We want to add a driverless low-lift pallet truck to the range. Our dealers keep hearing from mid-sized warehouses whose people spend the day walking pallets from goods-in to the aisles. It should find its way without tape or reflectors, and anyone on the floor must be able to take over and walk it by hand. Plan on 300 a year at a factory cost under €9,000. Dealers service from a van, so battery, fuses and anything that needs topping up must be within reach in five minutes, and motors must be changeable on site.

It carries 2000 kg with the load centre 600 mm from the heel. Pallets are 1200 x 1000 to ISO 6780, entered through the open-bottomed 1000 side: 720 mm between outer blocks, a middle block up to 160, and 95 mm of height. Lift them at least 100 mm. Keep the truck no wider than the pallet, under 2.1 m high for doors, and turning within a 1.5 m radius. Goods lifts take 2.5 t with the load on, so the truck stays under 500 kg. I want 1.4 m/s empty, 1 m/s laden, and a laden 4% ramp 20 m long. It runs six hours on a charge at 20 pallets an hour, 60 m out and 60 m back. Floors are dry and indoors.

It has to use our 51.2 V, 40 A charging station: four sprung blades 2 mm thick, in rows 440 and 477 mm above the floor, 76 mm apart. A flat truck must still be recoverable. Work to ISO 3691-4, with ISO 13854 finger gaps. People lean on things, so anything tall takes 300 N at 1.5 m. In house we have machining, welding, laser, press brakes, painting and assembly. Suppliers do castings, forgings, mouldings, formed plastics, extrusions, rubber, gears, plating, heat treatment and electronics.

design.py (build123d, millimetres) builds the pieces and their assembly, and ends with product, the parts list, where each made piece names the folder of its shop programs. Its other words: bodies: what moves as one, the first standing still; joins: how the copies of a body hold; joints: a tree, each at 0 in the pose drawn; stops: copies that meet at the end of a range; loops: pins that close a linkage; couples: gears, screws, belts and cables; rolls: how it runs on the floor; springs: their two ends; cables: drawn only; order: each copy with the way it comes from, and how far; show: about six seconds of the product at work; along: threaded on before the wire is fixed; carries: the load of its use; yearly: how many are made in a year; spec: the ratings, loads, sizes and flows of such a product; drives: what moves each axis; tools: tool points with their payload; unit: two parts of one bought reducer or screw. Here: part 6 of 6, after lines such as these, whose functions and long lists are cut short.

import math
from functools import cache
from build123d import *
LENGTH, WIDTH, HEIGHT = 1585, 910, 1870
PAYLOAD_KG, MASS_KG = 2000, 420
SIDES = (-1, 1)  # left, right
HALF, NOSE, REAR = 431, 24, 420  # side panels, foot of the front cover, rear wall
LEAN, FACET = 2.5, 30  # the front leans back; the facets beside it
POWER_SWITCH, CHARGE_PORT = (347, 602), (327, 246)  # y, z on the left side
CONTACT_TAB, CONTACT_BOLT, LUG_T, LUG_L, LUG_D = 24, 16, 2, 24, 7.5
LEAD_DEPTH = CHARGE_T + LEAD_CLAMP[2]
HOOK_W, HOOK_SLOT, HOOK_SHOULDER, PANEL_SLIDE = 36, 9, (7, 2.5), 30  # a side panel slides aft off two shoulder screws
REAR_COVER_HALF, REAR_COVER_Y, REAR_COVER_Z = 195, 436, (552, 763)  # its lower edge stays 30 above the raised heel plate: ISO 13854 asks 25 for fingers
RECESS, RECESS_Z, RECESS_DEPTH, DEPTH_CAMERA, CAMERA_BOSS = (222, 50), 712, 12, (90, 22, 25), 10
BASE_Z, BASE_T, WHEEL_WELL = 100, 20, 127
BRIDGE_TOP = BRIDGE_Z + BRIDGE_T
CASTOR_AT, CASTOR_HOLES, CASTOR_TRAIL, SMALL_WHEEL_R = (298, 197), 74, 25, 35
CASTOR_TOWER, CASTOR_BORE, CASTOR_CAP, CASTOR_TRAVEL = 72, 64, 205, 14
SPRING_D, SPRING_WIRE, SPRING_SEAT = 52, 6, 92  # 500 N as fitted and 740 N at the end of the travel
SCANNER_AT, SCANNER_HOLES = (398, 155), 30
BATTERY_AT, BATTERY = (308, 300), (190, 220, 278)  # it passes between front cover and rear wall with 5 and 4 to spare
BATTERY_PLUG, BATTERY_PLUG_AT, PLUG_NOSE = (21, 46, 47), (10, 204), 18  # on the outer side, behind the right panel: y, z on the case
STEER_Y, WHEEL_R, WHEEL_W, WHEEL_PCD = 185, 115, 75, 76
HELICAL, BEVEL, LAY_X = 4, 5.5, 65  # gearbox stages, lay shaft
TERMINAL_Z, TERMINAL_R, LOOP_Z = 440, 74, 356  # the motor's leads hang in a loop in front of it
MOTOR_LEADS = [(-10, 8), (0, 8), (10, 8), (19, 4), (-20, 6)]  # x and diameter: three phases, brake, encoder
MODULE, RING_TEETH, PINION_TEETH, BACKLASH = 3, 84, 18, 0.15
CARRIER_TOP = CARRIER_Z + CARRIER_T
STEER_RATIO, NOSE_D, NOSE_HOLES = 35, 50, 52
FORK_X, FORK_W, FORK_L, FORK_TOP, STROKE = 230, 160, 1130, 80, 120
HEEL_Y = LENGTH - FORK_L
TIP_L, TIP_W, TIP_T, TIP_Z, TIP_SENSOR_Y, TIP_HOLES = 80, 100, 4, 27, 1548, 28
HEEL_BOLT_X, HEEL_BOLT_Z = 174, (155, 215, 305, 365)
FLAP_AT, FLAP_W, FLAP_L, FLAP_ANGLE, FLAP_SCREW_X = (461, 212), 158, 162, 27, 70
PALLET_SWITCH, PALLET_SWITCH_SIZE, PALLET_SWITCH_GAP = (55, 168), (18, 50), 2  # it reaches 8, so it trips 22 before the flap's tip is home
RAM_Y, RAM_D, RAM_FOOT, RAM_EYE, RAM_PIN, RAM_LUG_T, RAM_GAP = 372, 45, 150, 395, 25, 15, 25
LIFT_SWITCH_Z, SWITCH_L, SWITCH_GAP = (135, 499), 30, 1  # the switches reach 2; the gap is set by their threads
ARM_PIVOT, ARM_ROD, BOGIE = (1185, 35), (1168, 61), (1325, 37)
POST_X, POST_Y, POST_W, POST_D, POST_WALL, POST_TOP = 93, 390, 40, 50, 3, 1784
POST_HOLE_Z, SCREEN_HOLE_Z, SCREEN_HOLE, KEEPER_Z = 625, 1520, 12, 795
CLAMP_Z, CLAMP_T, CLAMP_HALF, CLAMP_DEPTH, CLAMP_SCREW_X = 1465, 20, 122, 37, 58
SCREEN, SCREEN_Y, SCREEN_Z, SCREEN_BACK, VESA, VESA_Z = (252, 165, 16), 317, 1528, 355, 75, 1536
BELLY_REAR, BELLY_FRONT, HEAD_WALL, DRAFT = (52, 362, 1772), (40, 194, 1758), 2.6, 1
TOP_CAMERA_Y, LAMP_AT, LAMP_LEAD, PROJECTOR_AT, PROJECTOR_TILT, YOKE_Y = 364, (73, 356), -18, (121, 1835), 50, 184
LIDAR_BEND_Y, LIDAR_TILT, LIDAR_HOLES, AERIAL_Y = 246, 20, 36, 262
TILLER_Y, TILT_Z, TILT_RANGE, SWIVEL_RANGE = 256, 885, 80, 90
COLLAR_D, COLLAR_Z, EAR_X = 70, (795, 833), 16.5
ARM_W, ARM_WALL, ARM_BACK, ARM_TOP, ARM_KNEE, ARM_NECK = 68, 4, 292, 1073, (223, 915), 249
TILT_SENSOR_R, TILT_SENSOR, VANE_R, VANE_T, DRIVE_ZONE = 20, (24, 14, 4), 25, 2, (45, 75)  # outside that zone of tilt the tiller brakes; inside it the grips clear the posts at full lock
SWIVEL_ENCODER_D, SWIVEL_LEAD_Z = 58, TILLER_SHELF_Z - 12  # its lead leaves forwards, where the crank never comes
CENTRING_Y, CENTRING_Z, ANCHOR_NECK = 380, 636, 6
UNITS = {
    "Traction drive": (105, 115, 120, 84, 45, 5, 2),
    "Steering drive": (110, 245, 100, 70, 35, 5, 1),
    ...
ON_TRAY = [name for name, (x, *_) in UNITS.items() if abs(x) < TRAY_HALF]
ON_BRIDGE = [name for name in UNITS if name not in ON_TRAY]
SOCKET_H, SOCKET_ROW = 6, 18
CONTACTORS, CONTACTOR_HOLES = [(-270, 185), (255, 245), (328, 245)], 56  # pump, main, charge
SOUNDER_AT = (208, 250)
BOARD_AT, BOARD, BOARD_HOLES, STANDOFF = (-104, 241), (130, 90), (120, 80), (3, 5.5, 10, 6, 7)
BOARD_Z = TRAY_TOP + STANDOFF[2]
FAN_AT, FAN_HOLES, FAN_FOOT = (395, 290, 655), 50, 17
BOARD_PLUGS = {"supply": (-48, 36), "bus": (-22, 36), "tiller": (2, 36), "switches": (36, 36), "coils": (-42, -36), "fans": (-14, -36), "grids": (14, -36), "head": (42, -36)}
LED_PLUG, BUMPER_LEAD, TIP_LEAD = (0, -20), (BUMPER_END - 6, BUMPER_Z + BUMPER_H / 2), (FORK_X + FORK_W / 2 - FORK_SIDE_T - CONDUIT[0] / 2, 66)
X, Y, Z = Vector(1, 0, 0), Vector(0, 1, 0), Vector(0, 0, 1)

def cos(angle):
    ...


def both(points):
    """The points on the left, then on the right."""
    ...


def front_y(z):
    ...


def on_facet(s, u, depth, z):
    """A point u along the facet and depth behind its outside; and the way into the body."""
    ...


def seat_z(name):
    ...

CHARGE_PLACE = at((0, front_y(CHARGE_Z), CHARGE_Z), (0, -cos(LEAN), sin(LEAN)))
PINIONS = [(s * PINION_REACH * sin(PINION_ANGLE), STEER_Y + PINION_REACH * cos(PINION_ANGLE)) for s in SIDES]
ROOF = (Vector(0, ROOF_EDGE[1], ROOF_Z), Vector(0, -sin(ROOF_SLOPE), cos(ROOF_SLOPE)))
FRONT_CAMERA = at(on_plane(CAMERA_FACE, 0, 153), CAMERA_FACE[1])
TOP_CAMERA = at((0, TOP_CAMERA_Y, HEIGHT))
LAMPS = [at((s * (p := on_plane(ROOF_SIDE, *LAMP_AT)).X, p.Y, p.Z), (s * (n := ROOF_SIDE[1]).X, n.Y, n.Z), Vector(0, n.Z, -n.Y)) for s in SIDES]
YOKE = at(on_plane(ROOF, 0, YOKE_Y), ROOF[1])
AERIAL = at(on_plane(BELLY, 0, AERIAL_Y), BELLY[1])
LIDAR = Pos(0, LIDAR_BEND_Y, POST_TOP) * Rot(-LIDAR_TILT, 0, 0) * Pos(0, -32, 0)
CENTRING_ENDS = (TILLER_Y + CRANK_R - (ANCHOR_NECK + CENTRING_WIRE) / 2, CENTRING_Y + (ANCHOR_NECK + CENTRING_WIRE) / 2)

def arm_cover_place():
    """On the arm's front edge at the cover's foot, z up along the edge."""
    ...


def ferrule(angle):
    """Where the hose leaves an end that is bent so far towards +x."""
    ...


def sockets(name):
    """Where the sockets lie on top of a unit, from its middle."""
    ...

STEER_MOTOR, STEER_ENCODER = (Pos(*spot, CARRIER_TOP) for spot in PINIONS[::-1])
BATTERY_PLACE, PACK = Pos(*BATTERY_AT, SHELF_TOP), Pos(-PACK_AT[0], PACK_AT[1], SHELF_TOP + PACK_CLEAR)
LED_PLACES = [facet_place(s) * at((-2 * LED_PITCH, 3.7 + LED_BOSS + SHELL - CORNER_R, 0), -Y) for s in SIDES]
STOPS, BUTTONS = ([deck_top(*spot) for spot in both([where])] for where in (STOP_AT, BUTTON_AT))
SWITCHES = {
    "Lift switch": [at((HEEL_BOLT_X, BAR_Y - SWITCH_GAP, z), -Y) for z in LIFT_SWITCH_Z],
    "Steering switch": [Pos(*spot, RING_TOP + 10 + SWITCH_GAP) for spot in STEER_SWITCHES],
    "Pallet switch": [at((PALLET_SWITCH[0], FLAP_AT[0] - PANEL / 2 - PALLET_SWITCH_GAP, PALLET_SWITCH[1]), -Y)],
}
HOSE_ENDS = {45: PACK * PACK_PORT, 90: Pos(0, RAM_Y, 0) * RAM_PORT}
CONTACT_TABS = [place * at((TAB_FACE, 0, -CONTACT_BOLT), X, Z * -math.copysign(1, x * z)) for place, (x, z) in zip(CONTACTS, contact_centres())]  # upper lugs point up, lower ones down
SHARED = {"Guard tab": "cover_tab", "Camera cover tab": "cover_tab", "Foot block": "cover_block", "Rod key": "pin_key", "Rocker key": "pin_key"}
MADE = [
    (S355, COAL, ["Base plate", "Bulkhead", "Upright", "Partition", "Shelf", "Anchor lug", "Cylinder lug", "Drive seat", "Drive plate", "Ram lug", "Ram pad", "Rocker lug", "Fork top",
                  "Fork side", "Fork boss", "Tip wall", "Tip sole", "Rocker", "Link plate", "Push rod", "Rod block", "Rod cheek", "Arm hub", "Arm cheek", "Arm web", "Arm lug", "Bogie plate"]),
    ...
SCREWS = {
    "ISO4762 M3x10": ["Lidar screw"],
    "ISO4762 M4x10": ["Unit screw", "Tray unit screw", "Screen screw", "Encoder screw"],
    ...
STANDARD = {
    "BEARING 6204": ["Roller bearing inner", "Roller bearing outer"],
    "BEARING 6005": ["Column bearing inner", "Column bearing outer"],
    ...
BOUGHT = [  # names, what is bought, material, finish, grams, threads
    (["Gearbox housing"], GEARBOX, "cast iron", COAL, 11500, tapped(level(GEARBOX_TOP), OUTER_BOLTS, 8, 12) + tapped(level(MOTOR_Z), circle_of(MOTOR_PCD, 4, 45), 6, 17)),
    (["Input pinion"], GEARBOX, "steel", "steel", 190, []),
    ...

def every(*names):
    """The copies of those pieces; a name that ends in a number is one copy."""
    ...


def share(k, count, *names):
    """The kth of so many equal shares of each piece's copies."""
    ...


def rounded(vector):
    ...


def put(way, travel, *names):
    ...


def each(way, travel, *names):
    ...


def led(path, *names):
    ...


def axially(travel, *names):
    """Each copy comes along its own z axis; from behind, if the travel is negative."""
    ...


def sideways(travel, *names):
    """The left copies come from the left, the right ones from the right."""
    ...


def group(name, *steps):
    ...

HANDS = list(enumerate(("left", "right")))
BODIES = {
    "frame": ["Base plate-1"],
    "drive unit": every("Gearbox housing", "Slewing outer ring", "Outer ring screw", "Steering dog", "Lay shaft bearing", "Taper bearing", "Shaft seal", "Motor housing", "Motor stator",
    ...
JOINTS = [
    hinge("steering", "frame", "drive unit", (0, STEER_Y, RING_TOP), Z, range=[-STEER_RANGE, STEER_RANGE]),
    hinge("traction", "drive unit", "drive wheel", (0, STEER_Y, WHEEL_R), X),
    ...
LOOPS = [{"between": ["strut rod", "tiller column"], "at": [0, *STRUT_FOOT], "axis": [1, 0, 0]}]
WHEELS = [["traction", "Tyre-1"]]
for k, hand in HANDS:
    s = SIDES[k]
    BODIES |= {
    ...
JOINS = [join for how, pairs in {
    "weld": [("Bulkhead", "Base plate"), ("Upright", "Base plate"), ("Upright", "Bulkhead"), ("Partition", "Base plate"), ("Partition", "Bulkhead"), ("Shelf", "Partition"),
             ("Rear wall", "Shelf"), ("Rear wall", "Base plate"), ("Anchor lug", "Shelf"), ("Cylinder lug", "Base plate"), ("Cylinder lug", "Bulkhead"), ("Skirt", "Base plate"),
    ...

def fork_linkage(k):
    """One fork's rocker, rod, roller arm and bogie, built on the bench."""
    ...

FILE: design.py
ORDER = [step for part in (
    put(Z, 10, "Base plate"), put(Z, 50, "Bulkhead"), put(Y, 90, "Cylinder lug"), put(Y, 90, "Upright"), put(Y, 100, "Guide channel"),
    *(group(f"{hand} partition", put(Z, 10, f"Partition-{k + 1}"), put(X * -SIDES[k], 20, f"Drive seat-{k + 1}")) for k, hand in HANDS),
    put(-Y, 60, "@left partition"), put(-Y, 60, "@right partition"), put(Z, 320, "Shelf"), put(Y, 150, "Anchor lug"),
    put(Y, 30, "Rear wall"), group("skirt", put(Z, 10, "Skirt"), axially(8, "Skirt nut")), put(-Z, 80, "@skirt"), axially(13, "Anchor bush"), axially(20, "Foot standoff", "Drive pin"),
    put(-Z, 60, "Scanner"), *(led([Z * 50, X * 100 * s], *share(k, 2, "Scanner screw")) for k, s in enumerate(SIDES)),
    *(put(-Z, 140, *share(k, 2, "Castor plate", "Castor slider", "Suspension spring", "Castor fork", "Castor wheels")) for k in range(2)), axially(25, "Castor screw"),
    group("guard", put(Z, 10, "Foot guard"), put(-Z, 20, "Guard plate"), put(Z, 40, "Guard tab")), put(-Z, 70, "@guard"), axially(15, "Guard screw"),
    axially(SWITCH_L + 5, "Lift switch"), axially(18, "Lift switch nut"),
    *(step for k, hand in HANDS for step in (
        group(f"{hand} guide", put(Z, 10, f"Guide bar-{k + 1}"), axially(10, *share(k, 2, "Guide shim")),
              *(put(X * -SIDES[k], 35, *share(2 * k + n, 4, "Guide stud", "Guide roller")) for n in range(2)), axially(10, *share(k, 2, "Stud washer")), axially(30, *share(k, 2, "Stud screw"))),
        put(Z, 440, f"@{hand} guide"))),
    put(Y, 100, "Cylinder barrel", "Cylinder ram"), led([X * 63, Y * 60], "Cylinder pin-1"), axially(10, "Cylinder clip-1"), axially(20, "Pin screw-1"), axially(15, "Cylinder hose end"),
    group("drive",
          put(Z, 10, "Gearbox housing", "Lay shaft", "Lay shaft bearing", "Wheel shaft", "Taper bearing", "Shaft seal"),
          put(-X, 90, "Wheel centre", "Tyre"), axially(25, "Wheel screw"),
          put(Z, 50, "Slewing outer ring", "Slewing inner ring"), axially(45, "Outer ring screw"), axially(20, "Steering dog"),
          group("drive plate", put(Z, 10, "Drive plate"), axially(20, "Steering stop"), axially(30, "Steering switch"), axially(20, "Steering switch nut")),
          put(Z, 30, "@drive plate"), axially(40, "Inner ring screw"),
          # the pinion is pressed on at the bench, with the rotor's tail on the anvil, so the motor's bearings take none of the force
          group("motor", put(Z, 10, "Motor housing", "Motor stator", "Motor rotor", "Motor bearing", "Motor brake", "Motor encoder"), put(-Z, 30, "Input pinion")),
          put(Z, 120, "@motor"), axially(30, "Motor screw"),
          put(Z, 70, "Steering motor case", "Steering rotor", "Steering output"), put(Z, 70, "Steering encoder case", "Steering encoder shaft"), axially(25, "Flange screw"),
          put(-Z, 30, "Steering pinion"), axially(10, "Pinion washer"), axially(15, "Pinion screw")),
    put(Z, 580, "@drive"), axially(45, "Drive bolt"),
    group("carriage",
          put(Z, 10, "Heel plate"), put(-Y, 30, "Ram lug"), put(Z, 25, "Ram pad"), put(-Y, 30, "Rocker lug"), sideways(10, "Rocker key"), put(Y, 30, "Fork top"),
          *(step for n in range(4) for step in (group(f"fork side {n + 1}", put(Z, 10, f"Fork side-{n + 1}"), put(X * -SIDES[n % 2], 15, f"Fork boss-{n + 1}")), put(-Z, 30, f"@fork side {n + 1}"))),
          put(Y, FORK_L, "Conduit"), put(-Z, 50, "Tip wall"), put(-Z, 30, "Tip sole"),
          led([Y * -75, Z * -70], "Tip sensor"), axially(15, "Tip screw"),
          *(part for k, hand in HANDS for part in (fork_linkage(k), led([Z * -12, Y * -20, Z * -160], f"@{hand} linkage"))),
          sideways(170, "Arm pin"), axially(35, "Spring pin"), axially(-62, "Rocker pin"), axially(10, "Rocker clip", "Rocker nipple"),
          put(-Y, 30, "Heel wheel fork"), axially(40, "Heel fork screw"), axially(15, "Heel fork nut"), put(-Z, 70, "Heel wheel"), axially(-55, "Heel axle"), axially(10, "Heel axle clip"),
          group("shield", put(Z, 10, "Shield"), axially(8, "Shield nut")), put(Z, 80, "@shield"), axially(12, "Shield screw"), put(Y, 20, "Hatch"), axially(10, "Hatch screw"), axially(30, "Pallet switch"), axially(35, "Pallet switch nut"),
          put(Y, 20, "Striker plate"), axially(15, "Striker screw"),
          group("flap", put(Z, 10, "Fixed leaf", "Moving leaf"), put(Y, 30, "Pallet flap")), put(Y, 30, "@flap"), axially(15, "Hinge screw")),
    put(Y, 260, "@carriage"), axially(40, "Heel bolt"), led([X * 63, Z * 190], "Cylinder pin-2"), axially(10, "Cylinder clip-2"), axially(30, "Pin screw-2"),
    axially(-260, "Link pin-2", "Link pin-4"), *(led([X * -10 * s, Y * -50, X * 280 * s], share(k, 2, name)[1]) for name in ("Link shim", "Link clip") for k, s in enumerate(SIDES)),
    group("bridge", put(Z, 10, "Bridge plate"), put(Z, 20, "Rail post", "Rear deck post"), put(Z, 20, "Band rail"), put(Z, 20, "Front deck post"), axially(15, "Small grommet", "Large grommet")),
    put(Z, 200, "@bridge"), axially(25, "Bridge screw"), put(Z, 70, *ON_BRIDGE, "Contactor", "Sounder"), axially(15, "Unit screw", "Hook screw"),
    *(step for k, hand in HANDS for step in (
        group(f"{hand} fan", put(Z, 10, *share(k, 2, "Fan bracket")), axially(8, *share(k, 2, "Fan nut")), axially(30, *share(k, 2, "Fan")), axially(35, *share(k, 2, "Fan screw"))),
        put(Z, 30, f"@{hand} fan"))), axially(15, "Fan bracket screw"),
    group("mast",
          put(Z, 10, "Mast foot"), put(Z, 20, "Left post", "Right post"), put(-Y, 40, "Tiller shelf"), put(Z, 20, "Mast crown"), axially(10, "Post grommet", "Screen grommet"),
          group("tiller bearing", put(Z, 10, "Tiller housing"), put(-Z, 20, "Column bearing outer-1", "Column bearing inner-1"), put(Z, 20, "Column bearing outer-2", "Column bearing inner-2"),
                put(Z, 15, "Swivel stop"), axially(25, "Swivel stop screw"),
                group("column", put(Z, 10, "Tiller column"), put(Y, 20, "Swivel lug")), put(Z, 130, "@column"), put(-Z, 60, "Column clip")),
          put(Z, 65, "@tiller bearing"), axially(25, "Housing screw"), put(-Z, 50, "Swivel encoder", "Swivel rotor"), axially(15, "Encoder screw"), axially(10, "Rotor screw"),
          put(-Z, 20, "Centring crank"), axially(15, "Crank screw"), axially(12, "Crank anchor", "Shelf anchor"), put(-Z, 20, "Centring spring")),
    put(Z, 220, "@mast"), axially(40, "Long mast screw", "Short mast screw"),
    # with the deck unscrewed and eased up 2.5, front, tray and dock come off forwards and uncover both motors and the brake; mast and tiller stay on
    group("dock", put(Z, 10, "Charging plate"), axially(-10, "Charging contact"), axially(12, "Contact screw"), axially(10, "Cable lug"), axially(14, "Lug screw"), axially(12, "Lug nut"),
          axially(-30, "Contact cover"), axially(12, "Contact cover screw"), axially(-10, "Dock bracket"), axially(15, "Dock screw"),
          each(-Plane(CHARGE_PLACE).z_dir, 20, "Lead clamp"), axially(40, "Lead clamp screw")),
    put(-Y, 130, "@dock"), axially(20, "Dock bolt"),
    group("tray", put(Z, 10, "Drive tray"), put(Z, 20, *ON_TRAY), axially(15, "Tray unit screw"), axially(10, "Standoff"), put(Z, 30, "Control board"), axially(10, "Board screw")),
    put(-Y, 320, "@tray"), axially(20, "Tray screw"),
    group("front", put(Z, 10, "Front cover"), put(Z, 20, "Band"), axially(-10, "Lap strip"),
          *(put(on_facet(s, 0, 0, 0)[1], 30, *share(k, 2, name)) for name in ("Cover block", "Foot block", "LED lens") for k, s in enumerate(SIDES)), axially(-15, "LED board"), axially(12, "LED screw")),
    put(-Y, 250, "@front"), axially(35, "Block screw"), *(led([Z * 35, Vector(s * 85, 70, 0), Y * 100, X * s * 110], screw) for s, screw in zip(SIDES, every("Foot screw"))),
    group("left panel", put(Z, 10, "Left panel"), put(X, 20, "Panel tab-1", "Panel tab-2", "Panel tongue-1"), axially(8, "Tongue nut-1"), axially(45, "Power switch", "Charge socket"), axially(45, "Power switch nut", "Socket nut")),
    group("right panel", put(Z, 10, "Right panel"), put(-X, 20, "Panel tab-3", "Panel tab-4", "Panel tongue-2"), axially(8, "Tongue nut-2")),
    group("camera cover", put(Z, 10, "Camera cover"), put(Z, 20, "Cover cap"), sideways(20, "Camera cover tab"), put(-Y, 30, "Camera bezel"), put(-Y, 25, "Depth camera"), axially(12, "Depth camera screw")),
    led([Z * 260, Y * 80], "@camera cover"), axially(15, "Tab screw"),
    group("deck", put(Z, 10, "Deck"), axially(10, "Deck sill"), *(put(Plane(place).z_dir, 60, *share(k, 2, "Stop cup", "Stop head")) for k, place in enumerate(STOPS)), axially(35, "Deck button"), axially(55, "Stop nut", "Button nut")),
    led([Z * 125, Y * -420], "@deck"), axially(15, "Deck screw"), put(-Y, 20, "Deck keeper"), axially(15, "Keeper screw"),
    put(-Y, 30, "Mast clamp-1"), put(Y, 30, "Mast clamp-2"), axially(55, "Clamp screw"), put(Y, 10, "Rear light", "Post buffer"),
    put(Z, 20, "Screen bracket"), axially(15, "Screen bracket screw"), put(-Y, 30, "Screen case", "Screen glass"), axially(15, "Screen screw"),
    group("sensors", put(Z, 10, "Sensor bracket"), put(Z, 10, "Roof spacer"), axially(-20, "Lidar"), axially(12, "Lidar screw")), put(Z, 60, "@sensors"), axially(15, "Sensor bracket screw"),
    group("head top", put(Z, 10, "Head top"), axially(-30, "Head camera-1"),
          *(put(Plane(place).z_dir, 20, *share(k, 2, "Lamp base", "Lamp lens")) for k, place in enumerate(LAMPS)), axially(16, "Lamp screw"),
          put(ROOF[1], 40, "Projector", "Projector lens"), axially(16, "Projector screw"), axially(8, "Lamp nut", "Projector nut")),
    put(Z, 110, "@head top"), axially(60, "Roof screw"),
    group("head bottom", put(Z, 10, "Head bottom"), axially(-15, "Head camera-2"), axially(12, "Aerial"), axially(12, "Aerial nut")),
    put(-Z, 80, "@head bottom"), axially(60, "Head screw"),
    group("tiller",
          put(Z, 10, "Tiller collar"), put(Z, 20, "Tiller ear"), axially(15, "Ear bush"), put(-Y, 40, "Tilt sensor"), axially(14, "Tilt sensor screw"),
          group("arm", put(Z, 10, "Tiller arm"), put(Z, 20, "Arm top"), put(-Y, 40, "Tilt vane"), put(-Y, 20, "Arm bridge"), put(Z, 30, "Tiller head", "Belly button", "Left throttle", "Right throttle", "Crawl button", "Lift key"), axially(25, "Head bolt")),
          put(-Y, 60, "Strut tube", "Strut rod"), put(-Y, 30, "Short spacer"), put(X, 60, "Strut foot pin"),
          put(Z, 240, "@arm"), put(X, 75, "Tilt pin"), put(-Y, 50, "Tilt clip"), put(-Y, 40, "Long spacer"), put(X, 75, "Strut top pin"),
          group("arm cover", put(Z, 10, "Arm cover"), axially(8, "Arm cover nut")), put(-Plane(arm_cover_place()).y_dir, 30, "@arm cover"), axially(12, "Arm cover screw")),
    put(Z, 40, "@tiller"), axially(26, "Collar screw"),
    put(-Y, 400, "Bumper"), axially(20, "Bumper end"), axially(12, "Bumper screw"),
    # power pack and battery slide in and out sideways, with only their side panel off
    group("pack", put(Z, 10, "Pack tank"), put(Z, 20, "Tank clip"), put(Z, 90, "Pack manifold", "Pack motor"), axially(15, "Pack hose end"), put(Y, 20, "Pack bracket"), axially(30, "Manifold screw")),
    put(-X, 270, "@pack"), axially(25, "Pack screw"),
    group("battery", put(Z, 10, "Battery case"), put(Z, 290, "Cell stack"), put(Z, 40, "Battery board"), put(Z, 20, "Battery lid"), axially(15, "Lid screw")),
    put(X, 270, "@battery"), axially(20, "Battery screw"), led([Y * -20, X * 40], "Battery plug"),
    # last on and first off, each by its one screw: behind them lie the battery with its plug, the fuses and the oil filler
    *(led([Y * PANEL_SLIDE, X * 80 * SIDES[k]], f"@{hand} panel") for k, hand in HANDS), axially(12, "Tongue screw"),
) for step in part]


def lifted(height):
    angle = round(math.degrees(math.asin((height + ARM_PIVOT[1] - BOGIE[1]) / (BOGIE[0] - ARM_PIVOT[0]))) + 0.8, 1) if height else 0
    return {"move": {"lift": height, "left bogie": angle, "right bogie": angle}, "seconds": 0.15, "steady": True}


def cable(d, *route, finish="black rubber"):
    """Straight runs through the corners, with bends of 3.5 diameters. A body's name holds for the corners after it."""
    body, corners, stations = "frame", [], []
    for item in route:
        if isinstance(item, str):
            body = item
        else:
            corners.append((body, Vector(item)))
    for k, ((first, a), (second, b)) in enumerate(zip(corners, corners[1:])):
        way, run = (b - a).normalized(), (b - a).length
        start, end = k > 0, k < len(corners) - 2
        bend = min(3.5 * d, (run - 1) / max(start + end, 1))
        stations += [[first, rounded(a + way * bend * start), rounded(way)], [second, rounded(b - way * bend * end), rounded(way)]]
    return {"d": d, "finish": finish, "through": stations}


def down_to(end, z):
    return [(end.X, end.Y, z), end]


def across(start, end, z):
    """Leads from one side to the other pass in front of the tiller's column."""
    y = start[1] + (end[1] - start[1]) * start[0] / (start[0] - end[0]) if start[0] * end[0] < 0 else 0
    return [(0, CROSSING_Y, z)] if y > CROSSING_Y and z > CENTRING_Z - 14 else []


def onward(start, end, z):
    """From above a point at that height, over to a terminal."""
    start, end = tuple(start), Vector(end)
    return [(*start[:2], z), *across(start, tuple(end), z), *down_to(end, z)]


def hop(d, start, end, z, finish="black rubber"):
    """From one terminal in the electronics bay to another."""
    return cable(d, start, *onward(start, end, z), finish=finish)


def riser(x, y, z0, end, z1):
    """Up through the bridge plate and over to a terminal."""
    return [(x, y, z0), *onward((x, y), end, z1)]


def plug(name):
    return Vector(BOARD_AT[0] + BOARD_PLUGS[name][0], BOARD_AT[1] + BOARD_PLUGS[name][1], BOARD_Z + 1.6)


def stud(k, s):
    return Vector(CONTACTORS[k][0] + s * 12, CONTACTORS[k][1], BRIDGE_TOP + 64)


def coil(k):
    return Vector(CONTACTORS[k][0], CONTACTORS[k][1] + 14, BRIDGE_TOP + 52)


def spot(place, *point):
    return (place * Pos(*point)).position


def tail(name, k=0):
    """The back of a proximity switch."""
    return spot(SWITCHES[name][k], 0, 0, PALLET_SWITCH_SIZE[1] if name == "Pallet switch" else SWITCH_L)


def up_post(s, dy, start):
    """From a terminal into a post and up to the head; leads for the right post pass under the centring spring."""
    y, z = POST_Y + dy, 650 if s < 0 else 612
    return [*down_to(start, z)[::-1], (s * 35, 345, z), (s * 35, y, POST_HOLE_Z), (s * POST_X, y, POST_HOLE_Z), (s * POST_X, y, POST_TOP + 8), (s * 45, y, POST_TOP + 35)]


def down_column(dx, dy, end, z):
    """From a terminal, up through the tiller's column."""
    return [*down_to(end, max(z, end.Z + 14))[::-1], (dx, TILLER_Y + dy, z), (dx, TILLER_Y + dy, 740), "tiller column", (dx, TILLER_Y + dy, COLLAR_Z[1] + 12)]


def motor_loop(x, d, end, z, finish):
    """From the motor's terminal box down, round and up to the lead clamp: 260 mm hang free, and steering bends them instead of twisting them."""
    y, behind_dock = STEER_Y - TERMINAL_R, lambda height: (x, front_y(height) + LEAD_DEPTH / cos(LEAN), height)
    return cable(d, "drive unit", (x, y, TERMINAL_Z), (x, y, LOOP_Z), "frame", behind_dock(LOOP_Z), *onward(behind_dock(z), end, z), finish=finish)


def free_sockets(name):
    """Each call gives the mouth of a unit's next socket: no two leads share one."""
    x, y, _, _, height, _, _ = UNITS[name]
    return iter(Vector(x + u, y + v, seat_z(name) + height + SOCKET_H) for u, v in sockets(name)).__next__


RED, ORANGE, BLACK_LEAD = "red rubber", "orange rubber", "black rubber"
traction, steering, safety, computer, network, rail_24, rail_12, fuse, branch, minus, supply, can, sensor, precharge = map(free_sockets, UNITS)
PUMP, MAIN, CHARGER = range(3)
CROSSING_Y, PUMP_Z, VALVE_Z = 190, spot(PACK, 0, 0, 240).Z, spot(PACK, 0, 0, 126).Z
PLUG_BACK = spot(BATTERY_PLACE, (BATTERY[0] + BATTERY_PLUG[0]) / 2, BATTERY_PLUG_AT[0] - BATTERY_PLUG[1], BATTERY_PLUG_AT[1])
LUG_ENDS = [[spot(place, 0, LUG_L + out, LUG_D / 2) for out in (0, 26)] for place in CONTACT_TABS]

# Leads of 10, 8, 7 and 6 mm are 25, 16, 10 and 6 mm2. Every minus lead has its own stud on the busbar.
# 51.2 V, 125 A, 25 mm2: battery, plug, main fuse, main contactor, branch fuses. From there 100 A to the traction drive (three 16 mm2 cores to the motor; brake, encoder),
#   30 A to the steering drive (motor), and 40 A to the pump contactor (pump motor).
# 51.2 V, 1.6 A at most: tap fuse, precharge relay with its 33 Ohm, branch fuses. It fills the drives' capacitors in half a second, and the main contactor closes only
#   when both drives are within 2 V of the battery. A stop opens both.
# 51.2 V, 40 A: the charging socket goes straight to its 50 A tap fuse, so a truck that is flat or switched off charges by cable. The docking contacts have their own
#   50 A tap fuse behind the charging contactor, and are dead unless their pilot contacts report the dock. 51.2 V, 5 A: tap fuse, power switch, both converters.
# 24 V, 10 A, from the supply terminals:
#   safety controller. It reads the stop buttons, bumper, scanners, tip sensors, belly button and both tilt sensors on two channels; the steering switches, the reset
#     button, the socket's pilot (no driving on the cable), the wheel's speed and the steering angle. It holds the precharge relay, the main contactor, the lowering
#     valve and both drives' safe torque off, which drops the brake, and works the sounder. Scans, fields, mode and state pass between it and the computer by Ethernet;
#   control board: pump and charging contactors, lowering command, fans, LED boards, lamps, projector, tiller head; by the sensor box, the lift and pallet switches,
#     the start button and the dock's pilots; by the CAN hub, both encoders;
#   Ethernet switch, which feeds the lidar.
# 12 V, 8 A: computer (cameras, screen, rear light, aerial). The CAN hub joins computer, control board, safety controller, drives, battery and encoders.
# Red leads have a black return; any other cable holds all the cores of its part. Each ends in a keyed plug or a lug on a socket of its own, or on its own pins of the
# board's plugs, and those of the covers have 300 mm to spare. The small plugs (the tiller's lies behind the arm cover) and that slack are left out
CABLES = [
    *(cable(d, PLUG_BACK + Z * dz, *((x, y, PLUG_BACK.Z + dz) for x, y in ((PLUG_BACK.X + 1, 152), (386, 130))), *riser(*hole, PLUG_BACK.Z + dz, end, z), finish=colour)
      for d, dz, hole, end, z, colour in ((10, 13, (312, 126), fuse(), 665, RED), (10, -13, (298, 126), minus(), 680, BLACK_LEAD), (4, 0, (305, 137), can(), 655, BLACK_LEAD))),
    hop(10, fuse(), stud(MAIN, 1), 670, RED),
    hop(10, stud(MAIN, -1), branch(), 670, RED),
    *(motor_loop(*lead, traction(), z, colour) for lead, z, colour in zip(MOTOR_LEADS, (672, 663, 654, 645, 650), (ORANGE, ORANGE, ORANGE, BLACK_LEAD, BLACK_LEAD))),
    hop(10, branch(), traction(), 660, RED),
    hop(10, minus(), traction(), 672),
    hop(6, branch(), steering(), 640, RED),
    hop(6, minus(), steering(), 648),
    cable(8, spot(STEER_MOTOR, 0, -42, 159), (PINIONS[1][0], 200, CARRIER_TOP + 159), (176, 200, CARRIER_TOP + 159), *riser(176, 302, CARRIER_TOP + 159, steering(), 655), finish=ORANGE),
    hop(8, branch(), stud(PUMP, 1), 675, RED),
    cable(8, spot(PACK, 16, -62, 240), (-284, 165, PUMP_Z), *riser(-238, 144, PUMP_Z, stud(PUMP, -1), 690), finish=RED),
    cable(8, spot(PACK, -16, -62, 240), (-316, 150, PUMP_Z), *riser(-232, 130, PUMP_Z, minus(), 675)),
    cable(4, spot(PACK, 20, -102, 126), (-280, 138, VALVE_Z), *riser(-223, 142, VALVE_Z, safety(), 660)),
    hop(3, plug("coils"), safety(), 656),
    hop(3, fuse(), precharge(), 625, RED),
    hop(3, precharge(), branch(), 645, RED),
    # charging
    *(cable(d, (40 - HALF, CHARGE_PORT[0] + dy, CHARGE_PORT[1]), (-350, CHARGE_PORT[0] + dy, 238), (-350, 130, 238), *riser(*hole, 238, end, z), finish=colour)
      for d, dy, hole, end, z, colour in ((7, -8, (-221, 81), fuse(), 684, RED), (7, 0, (-221, 90), minus(), 676, BLACK_LEAD), (3, 7, (-226, 88), safety(), 648, BLACK_LEAD))),
    *(cable(d, end, turn, *riser(s * x, y, turn.Z, to, z), finish=colour)
      for (end, turn), (d, s, x, y, to, z, colour) in zip(LUG_ENDS, ((3, -1, 230, 100, sensor(), 640, BLACK_LEAD), (7, -1, 223, 98, minus(), 668, BLACK_LEAD),
                                                                     (3, 1, 230, 100, sensor(), 640, BLACK_LEAD), (7, 1, 222, 94, stud(CHARGER, 1), 690, RED)))),
    hop(7, stud(CHARGER, -1), fuse(), 660, RED),
    # 24 V and 12 V
    *(cable(4, (30 - HALF, POWER_SWITCH[0] + dy, POWER_SWITCH[1]), (-372, POWER_SWITCH[0] + dy, POWER_SWITCH[1]), *onward((-365, 340), end, 645), finish=RED) for dy, end in ((-4, fuse()), (4, rail_24()))),
    hop(5, rail_24(), rail_12(), 630, RED),
    hop(5, rail_24(), minus(), 640),
    hop(5, rail_12(), minus(), 652),
    hop(5, rail_12(), computer(), 658),
    cable(5, *down_to(rail_24(), 620)[::-1], (220, 335, 620), (40, 335, 620), *down_to(supply(), 620)),
    hop(5, supply(), plug("supply"), 616),
    hop(4, supply(), safety(), 650),
    cable(4, *down_to(supply(), 616)[::-1], (-30, 335, 616), (-208, 335, 616), *down_to(network(), 616)),
    # data
    hop(5, computer(), network(), 655),
    hop(5, safety(), network(), 665),
    *(hop(4, can(), end, z) for end, z in ((plug("bus"), 620), (computer(), 648), (safety(), 653), (steering(), 632), (traction(), 642))),
    cable(5, spot(STEER_ENCODER, 0, -42, 44), (PINIONS[0][0], 200, CARRIER_TOP + 44), (-176, 200, CARRIER_TOP + 44), *riser(-176, 301, CARRIER_TOP + 44, can(), 636)),
    cable(4, (0, TILLER_Y - SWIVEL_ENCODER_D / 2, SWIVEL_LEAD_Z), (0, TILLER_Y - 48, SWIVEL_LEAD_Z), *down_to(can(), 658)),
    # stop circuit
    *(hop(4, safety(), end, z) for end, z in ((traction(), 648), (traction(), 654), (steering(), 651), (coil(MAIN), 652))),  # safe torque off and the wheel's speed
    hop(3, safety(), precharge(), 658),
    hop(3, safety(), Vector(SOUNDER_AT[0], SOUNDER_AT[1] - 12, BRIDGE_TOP + 28), 662),
    *(cable(4, spot(place, 0, 0, -50), *onward(spot(place, 0, 0, -90), safety(), 668)) for place in STOPS),
    *(cable(3, spot(place, 0, 0, -30), (*tuple(spot(place, 0, 0, -100))[:2], 660), *onward((s * 215, 325), end, 660)) for s, place, end in zip(SIDES, BUTTONS, (sensor(), safety()))),
    *(cable(3, *down_to(tail("Steering switch", k), 372)[::-1], (s * 184, 170, 372), *riser(s * 184, 305, 372, safety(), 655)) for k, s in enumerate(SIDES)),
    *(cable(5, (s * SCANNER_AT[0], SCANNER_AT[1], BASE_Z), (s * SCANNER_AT[0], SCANNER_AT[1], 160), *riser(s * 237, 92, 160, safety(), 652)) for s in SIDES),
    cable(3, (-HALF, *BUMPER_LEAD), (9 - HALF, *BUMPER_LEAD), (9 - HALF, BUMPER_LEAD[0], 145), (-345, 140, 145), *riser(-229, 76, 145, safety(), 645)),
    *(cable(4, "carriage", (s * FORK_X, TIP_SENSOR_Y - 19, TIP_LEAD[1]), (s * FORK_X, 1515, TIP_LEAD[1]), (s * TIP_LEAD[0], 1515, TIP_LEAD[1]), (s * TIP_LEAD[0], 427, TIP_LEAD[1]),
            (s * TIP_LEAD[0], 427, 130), (s * TIP_LEAD[0], 392, 130), "frame", (s * 345, 280, 190), (s * 345, 140, 190), *riser(s * 235, 82, 190, safety(), 657)) for s in SIDES),
    *(cable(2.5, *down_column(4 * s, -3, safety(), 636), (s * 14, TILLER_Y - 3, COLLAR_Z[1] + 15), (s * 14, TILLER_Y, TILT_Z - TILT_SENSOR_R - TILT_SENSOR[1] / 2)) for s in SIDES),
    cable(3, *down_column(0, -4, safety(), 633), (3.5, 274, 872), "tiller arm", (3, 283, 925), (3, 281, ARM_TOP)),  # belly button
    # control board
    cable(6, *down_column(0, 2.5, plug("tiller"), 612), (-2, 274, 872), "tiller arm", (-1.5, 283, 925), (-1.5, 281, ARM_TOP)),
    hop(6, sensor(), plug("switches"), 624),
    cable(3, tail("Lift switch", 0), (HEEL_BOLT_X, 300, LIFT_SWITCH_Z[0]), (HEEL_BOLT_X, 95, LIFT_SWITCH_Z[0]), *riser(222, 80, LIFT_SWITCH_Z[0], sensor(), 636)),
    cable(3, tail("Lift switch", 1), *riser(HEEL_BOLT_X, 310, LIFT_SWITCH_Z[1], sensor(), 622)),
    cable(3, "carriage", tail("Pallet switch"), (PALLET_SWITCH[0], 388, PALLET_SWITCH[1]), "frame", (PALLET_SWITCH[0], 355, 400), (PALLET_SWITCH[0], 314, 440),
          (PALLET_SWITCH[0], 314, 530), *riser(-177, 311, 530, sensor(), 618)),
    hop(3, plug("coils"), coil(PUMP), 645),
    hop(3, plug("coils"), coil(CHARGER), 645),
    *(cable(3, (s * (FAN_AT[0] + 12), FAN_AT[1] - 30, FAN_AT[2]), *onward((s * (FAN_AT[0] + 12), FAN_AT[1] - 60), plug("fans"), FAN_AT[2])) for s in SIDES),
    *(cable(4, spot(place, *LED_PLUG, 0), spot(place, *LED_PLUG, -25), *onward((spot(place, 0, 0, -60).X, 160), plug("grids"), 650)) for place in LED_PLACES),
    # mast and head
    cable(5, *up_post(-1, -6, network()), (-35, 300, 1812), (0, 284, 1808), (0, 284, 1776), spot(LIDAR, 0, 28, -8)),
    cable(4, *up_post(-1, 0, computer()), (0, TOP_CAMERA_Y, 1825), spot(TOP_CAMERA, 0, 0, -HEAD_WALL - 10)),
    cable(4, *up_post(-1, 6, computer()), (-42, 240, 1815), (-20, 182, 1820), spot(FRONT_CAMERA, 0, 0, -HEAD_WALL - 10)),
    cable(3, *up_post(-1, 3, computer()), (-42, 280, 1800), (-42, AERIAL_Y, 1778), spot(AERIAL, 0, 0, -14), spot(AERIAL, 0, 0, -8)),

    cable(5, *up_post(-1, 0, computer())[:-2], (-POST_X, POST_Y, SCREEN_HOLE_Z), (-54, POST_Y, SCREEN_HOLE_Z), (-54, 375, SCREEN_HOLE_Z + 12), (-54, SCREEN_BACK, SCREEN_HOLE_Z + 12)),
    cable(2.5, (0, POST_Y + CLAMP_DEPTH + 1, CLAMP_Z + CLAMP_T / 2), (0, 344, CLAMP_Z + CLAMP_T / 2), (0, 344, VESA_Z - 46)),
    *(cable(3, *up_post(1, -7 + 4 * k, plug("head")), (20, 345 - 5 * k, 1822), spot(lamp, LAMP_LEAD, 0, -22), spot(lamp, LAMP_LEAD, 0, 0)) for k, lamp in enumerate(LAMPS)),
    cable(4, *up_post(1, 2, plug("head")), (40, 240, 1822), spot(YOKE, 0, 0, -16), spot(YOKE, 0, 0, 0)),
    cable(4, (-30, REAR_COVER_Y - RECESS_DEPTH - DEPTH_CAMERA[2], RECESS_Z), (-30, 350, RECESS_Z), (-130, 325, RECESS_Z), *down_to(computer(), 680)),
    # hydraulic hose DN6, crimped into its ends
    cable(12, *(spot(HOSE_ENDS[45] * ferrule(45), 0, 0, out) for out in (0, 36)), (-62, 296, 456), (-62, RAM_Y, 440), (HOSE_ENDS[90] * ferrule(90)).position),
]

product = {
    "name": "Driverless pallet truck, 2000 kg",
    "yearly": 300,
    "pieces": {
        **{name: {"folder": SHARED.get(name, name.lower().replace(" ", "_")), "material": material, "finish": finish} for material, finish, names in MADE for name in names},
        **{name: {"bought": what, "finish": "blackened steel"} for what, names in SCREWS.items() for name in names},
        **{name: {"bought": what} for what, names in STANDARD.items() for name in names},
        **{name: {"bought": what, "material": material, "finish": finish, "grams": grams, "threads": threads} for names, what, material, finish, grams, threads in BOUGHT for name in names},
    },
    "bodies": BODIES,
    "joins": JOINS,
    "joints": JOINTS,
    "loops": LOOPS,
    "stops": [
        *({"joint": f"{hand} suspension", "at": end, "between": [f"Castor slider-{k + 1}", f"Castor plate-{k + 1}"]} for k, hand in HANDS for end in (0, CASTOR_TRAVEL)),
        {"joint": "lift", "at": 0, "between": ["Cylinder ram-1", "Cylinder barrel-1"]},
        {"joint": "lift", "at": STROKE, "between": ["Cylinder ram-1", "Cylinder barrel-1"]},
        {"joint": "flap", "at": 0, "between": ["Moving leaf-1", "Fixed leaf-1"]},
        {"joint": "flap", "at": -FLAP_ANGLE, "between": ["Pallet flap-1", "Striker screw-1"]},
        *({"joint": "tiller swivel", "at": s * SWIVEL_RANGE, "between": ["Swivel lug-1", "Swivel stop-1"]} for s in SIDES),
        {"joint": "tiller tilt", "at": 0, "between": ["Tiller arm-1", "Tiller collar-1"]},
        {"joint": "tiller tilt", "at": TILT_RANGE, "between": ["Tiller arm-1", "Tiller ear-1"]},
    ],
    "couples": [
        {"follows": "lay shaft", "drive": "traction", "ratio": BEVEL, "between": ["Lay shaft-1", "Wheel shaft-1"], "unit": True},
        {"follows": "traction rotor", "drive": "lay shaft", "ratio": -HELICAL, "between": ["Input pinion-1", "Lay shaft-1"], "unit": True},
        {"follows": "encoder pinion", "drive": "steering", "ratio": -RING_TEETH / PINION_TEETH, "between": ["Steering pinion-1", "Slewing outer ring-1"]},
        {"follows": "motor pinion", "drive": "steering", "ratio": -RING_TEETH / PINION_TEETH, "between": ["Steering pinion-2", "Slewing outer ring-1"]},
        {"follows": "steering rotor", "drive": "motor pinion", "ratio": STEER_RATIO, "between": ["Steering rotor-1", "Steering output-1"], "unit": True},
    ],
    "springs": [
        *({"copy": f"Suspension spring-{k + 1}", "from": [f"{hand} castor slider", [x, y, SPRING_SEAT]], "to": ["frame", [x, y, CASTOR_CAP]]} for (k, hand), (x, y) in zip(HANDS, both([CASTOR_AT]))),
        {"copy": "Centring spring-1", "from": ["tiller column", [0, CENTRING_ENDS[0], CENTRING_Z]], "to": ["frame", [0, CENTRING_ENDS[1], CENTRING_Z]]},
    ],
    "rolls": {"along": [0, -1, 0], "wheels": WHEELS, "driven_by": "traction"},
    "drives": [
        {"joint": "traction", "by": ["Motor stator-1", "Motor rotor-1"], "rated": 98, "peak": 290, "speed": 800, "brake": True},  # a laden ramp of 3 degrees takes 200 N m, which the drive allows for 60 s
        {"joint": "steering", "by": ["Steering motor case-1", "Steering rotor-1"], "rated": 170, "peak": 300, "speed": 90},
        {"joint": "lift", "by": ["Cylinder barrel-1", "Cylinder ram-1"], "rated": 25000, "peak": 30000, "speed": 40, "brake": True},
    ],
    "tools": [{"on": "Fork top-1", "at": [0, HEEL_Y + 600, FORK_TOP], "payload_kg": PAYLOAD_KG}],
    "carries": [{"on": every("Fork top"), "newtons": round(PAYLOAD_KG * 9.81)}],
    "cables": CABLES,
    "order": ORDER,
    "show": [
        {"move": {"traction": -300}, "seconds": 1.2},
        *(lifted(STROKE * k // 8) for k in range(1, 9)),
        {"move": {"traction": 0, "tiller tilt": 60}, "seconds": 1.2},
        {"move": {"steering": 60, "tiller swivel": 60}, "seconds": 0.8},
        {"move": {"steering": 0, "tiller swivel": 0}, "seconds": 0.7},
        {"move": {"tiller tilt": 0}, "seconds": 0.6},
        *(lifted(STROKE * k // 8) for k in range(7, -1, -1)),
    ],
    "spec": {"size": [LENGTH, WIDTH, HEIGHT], "grams": MASS_KG * 1000, "volts": 51.2, "run_hours": 6},
}
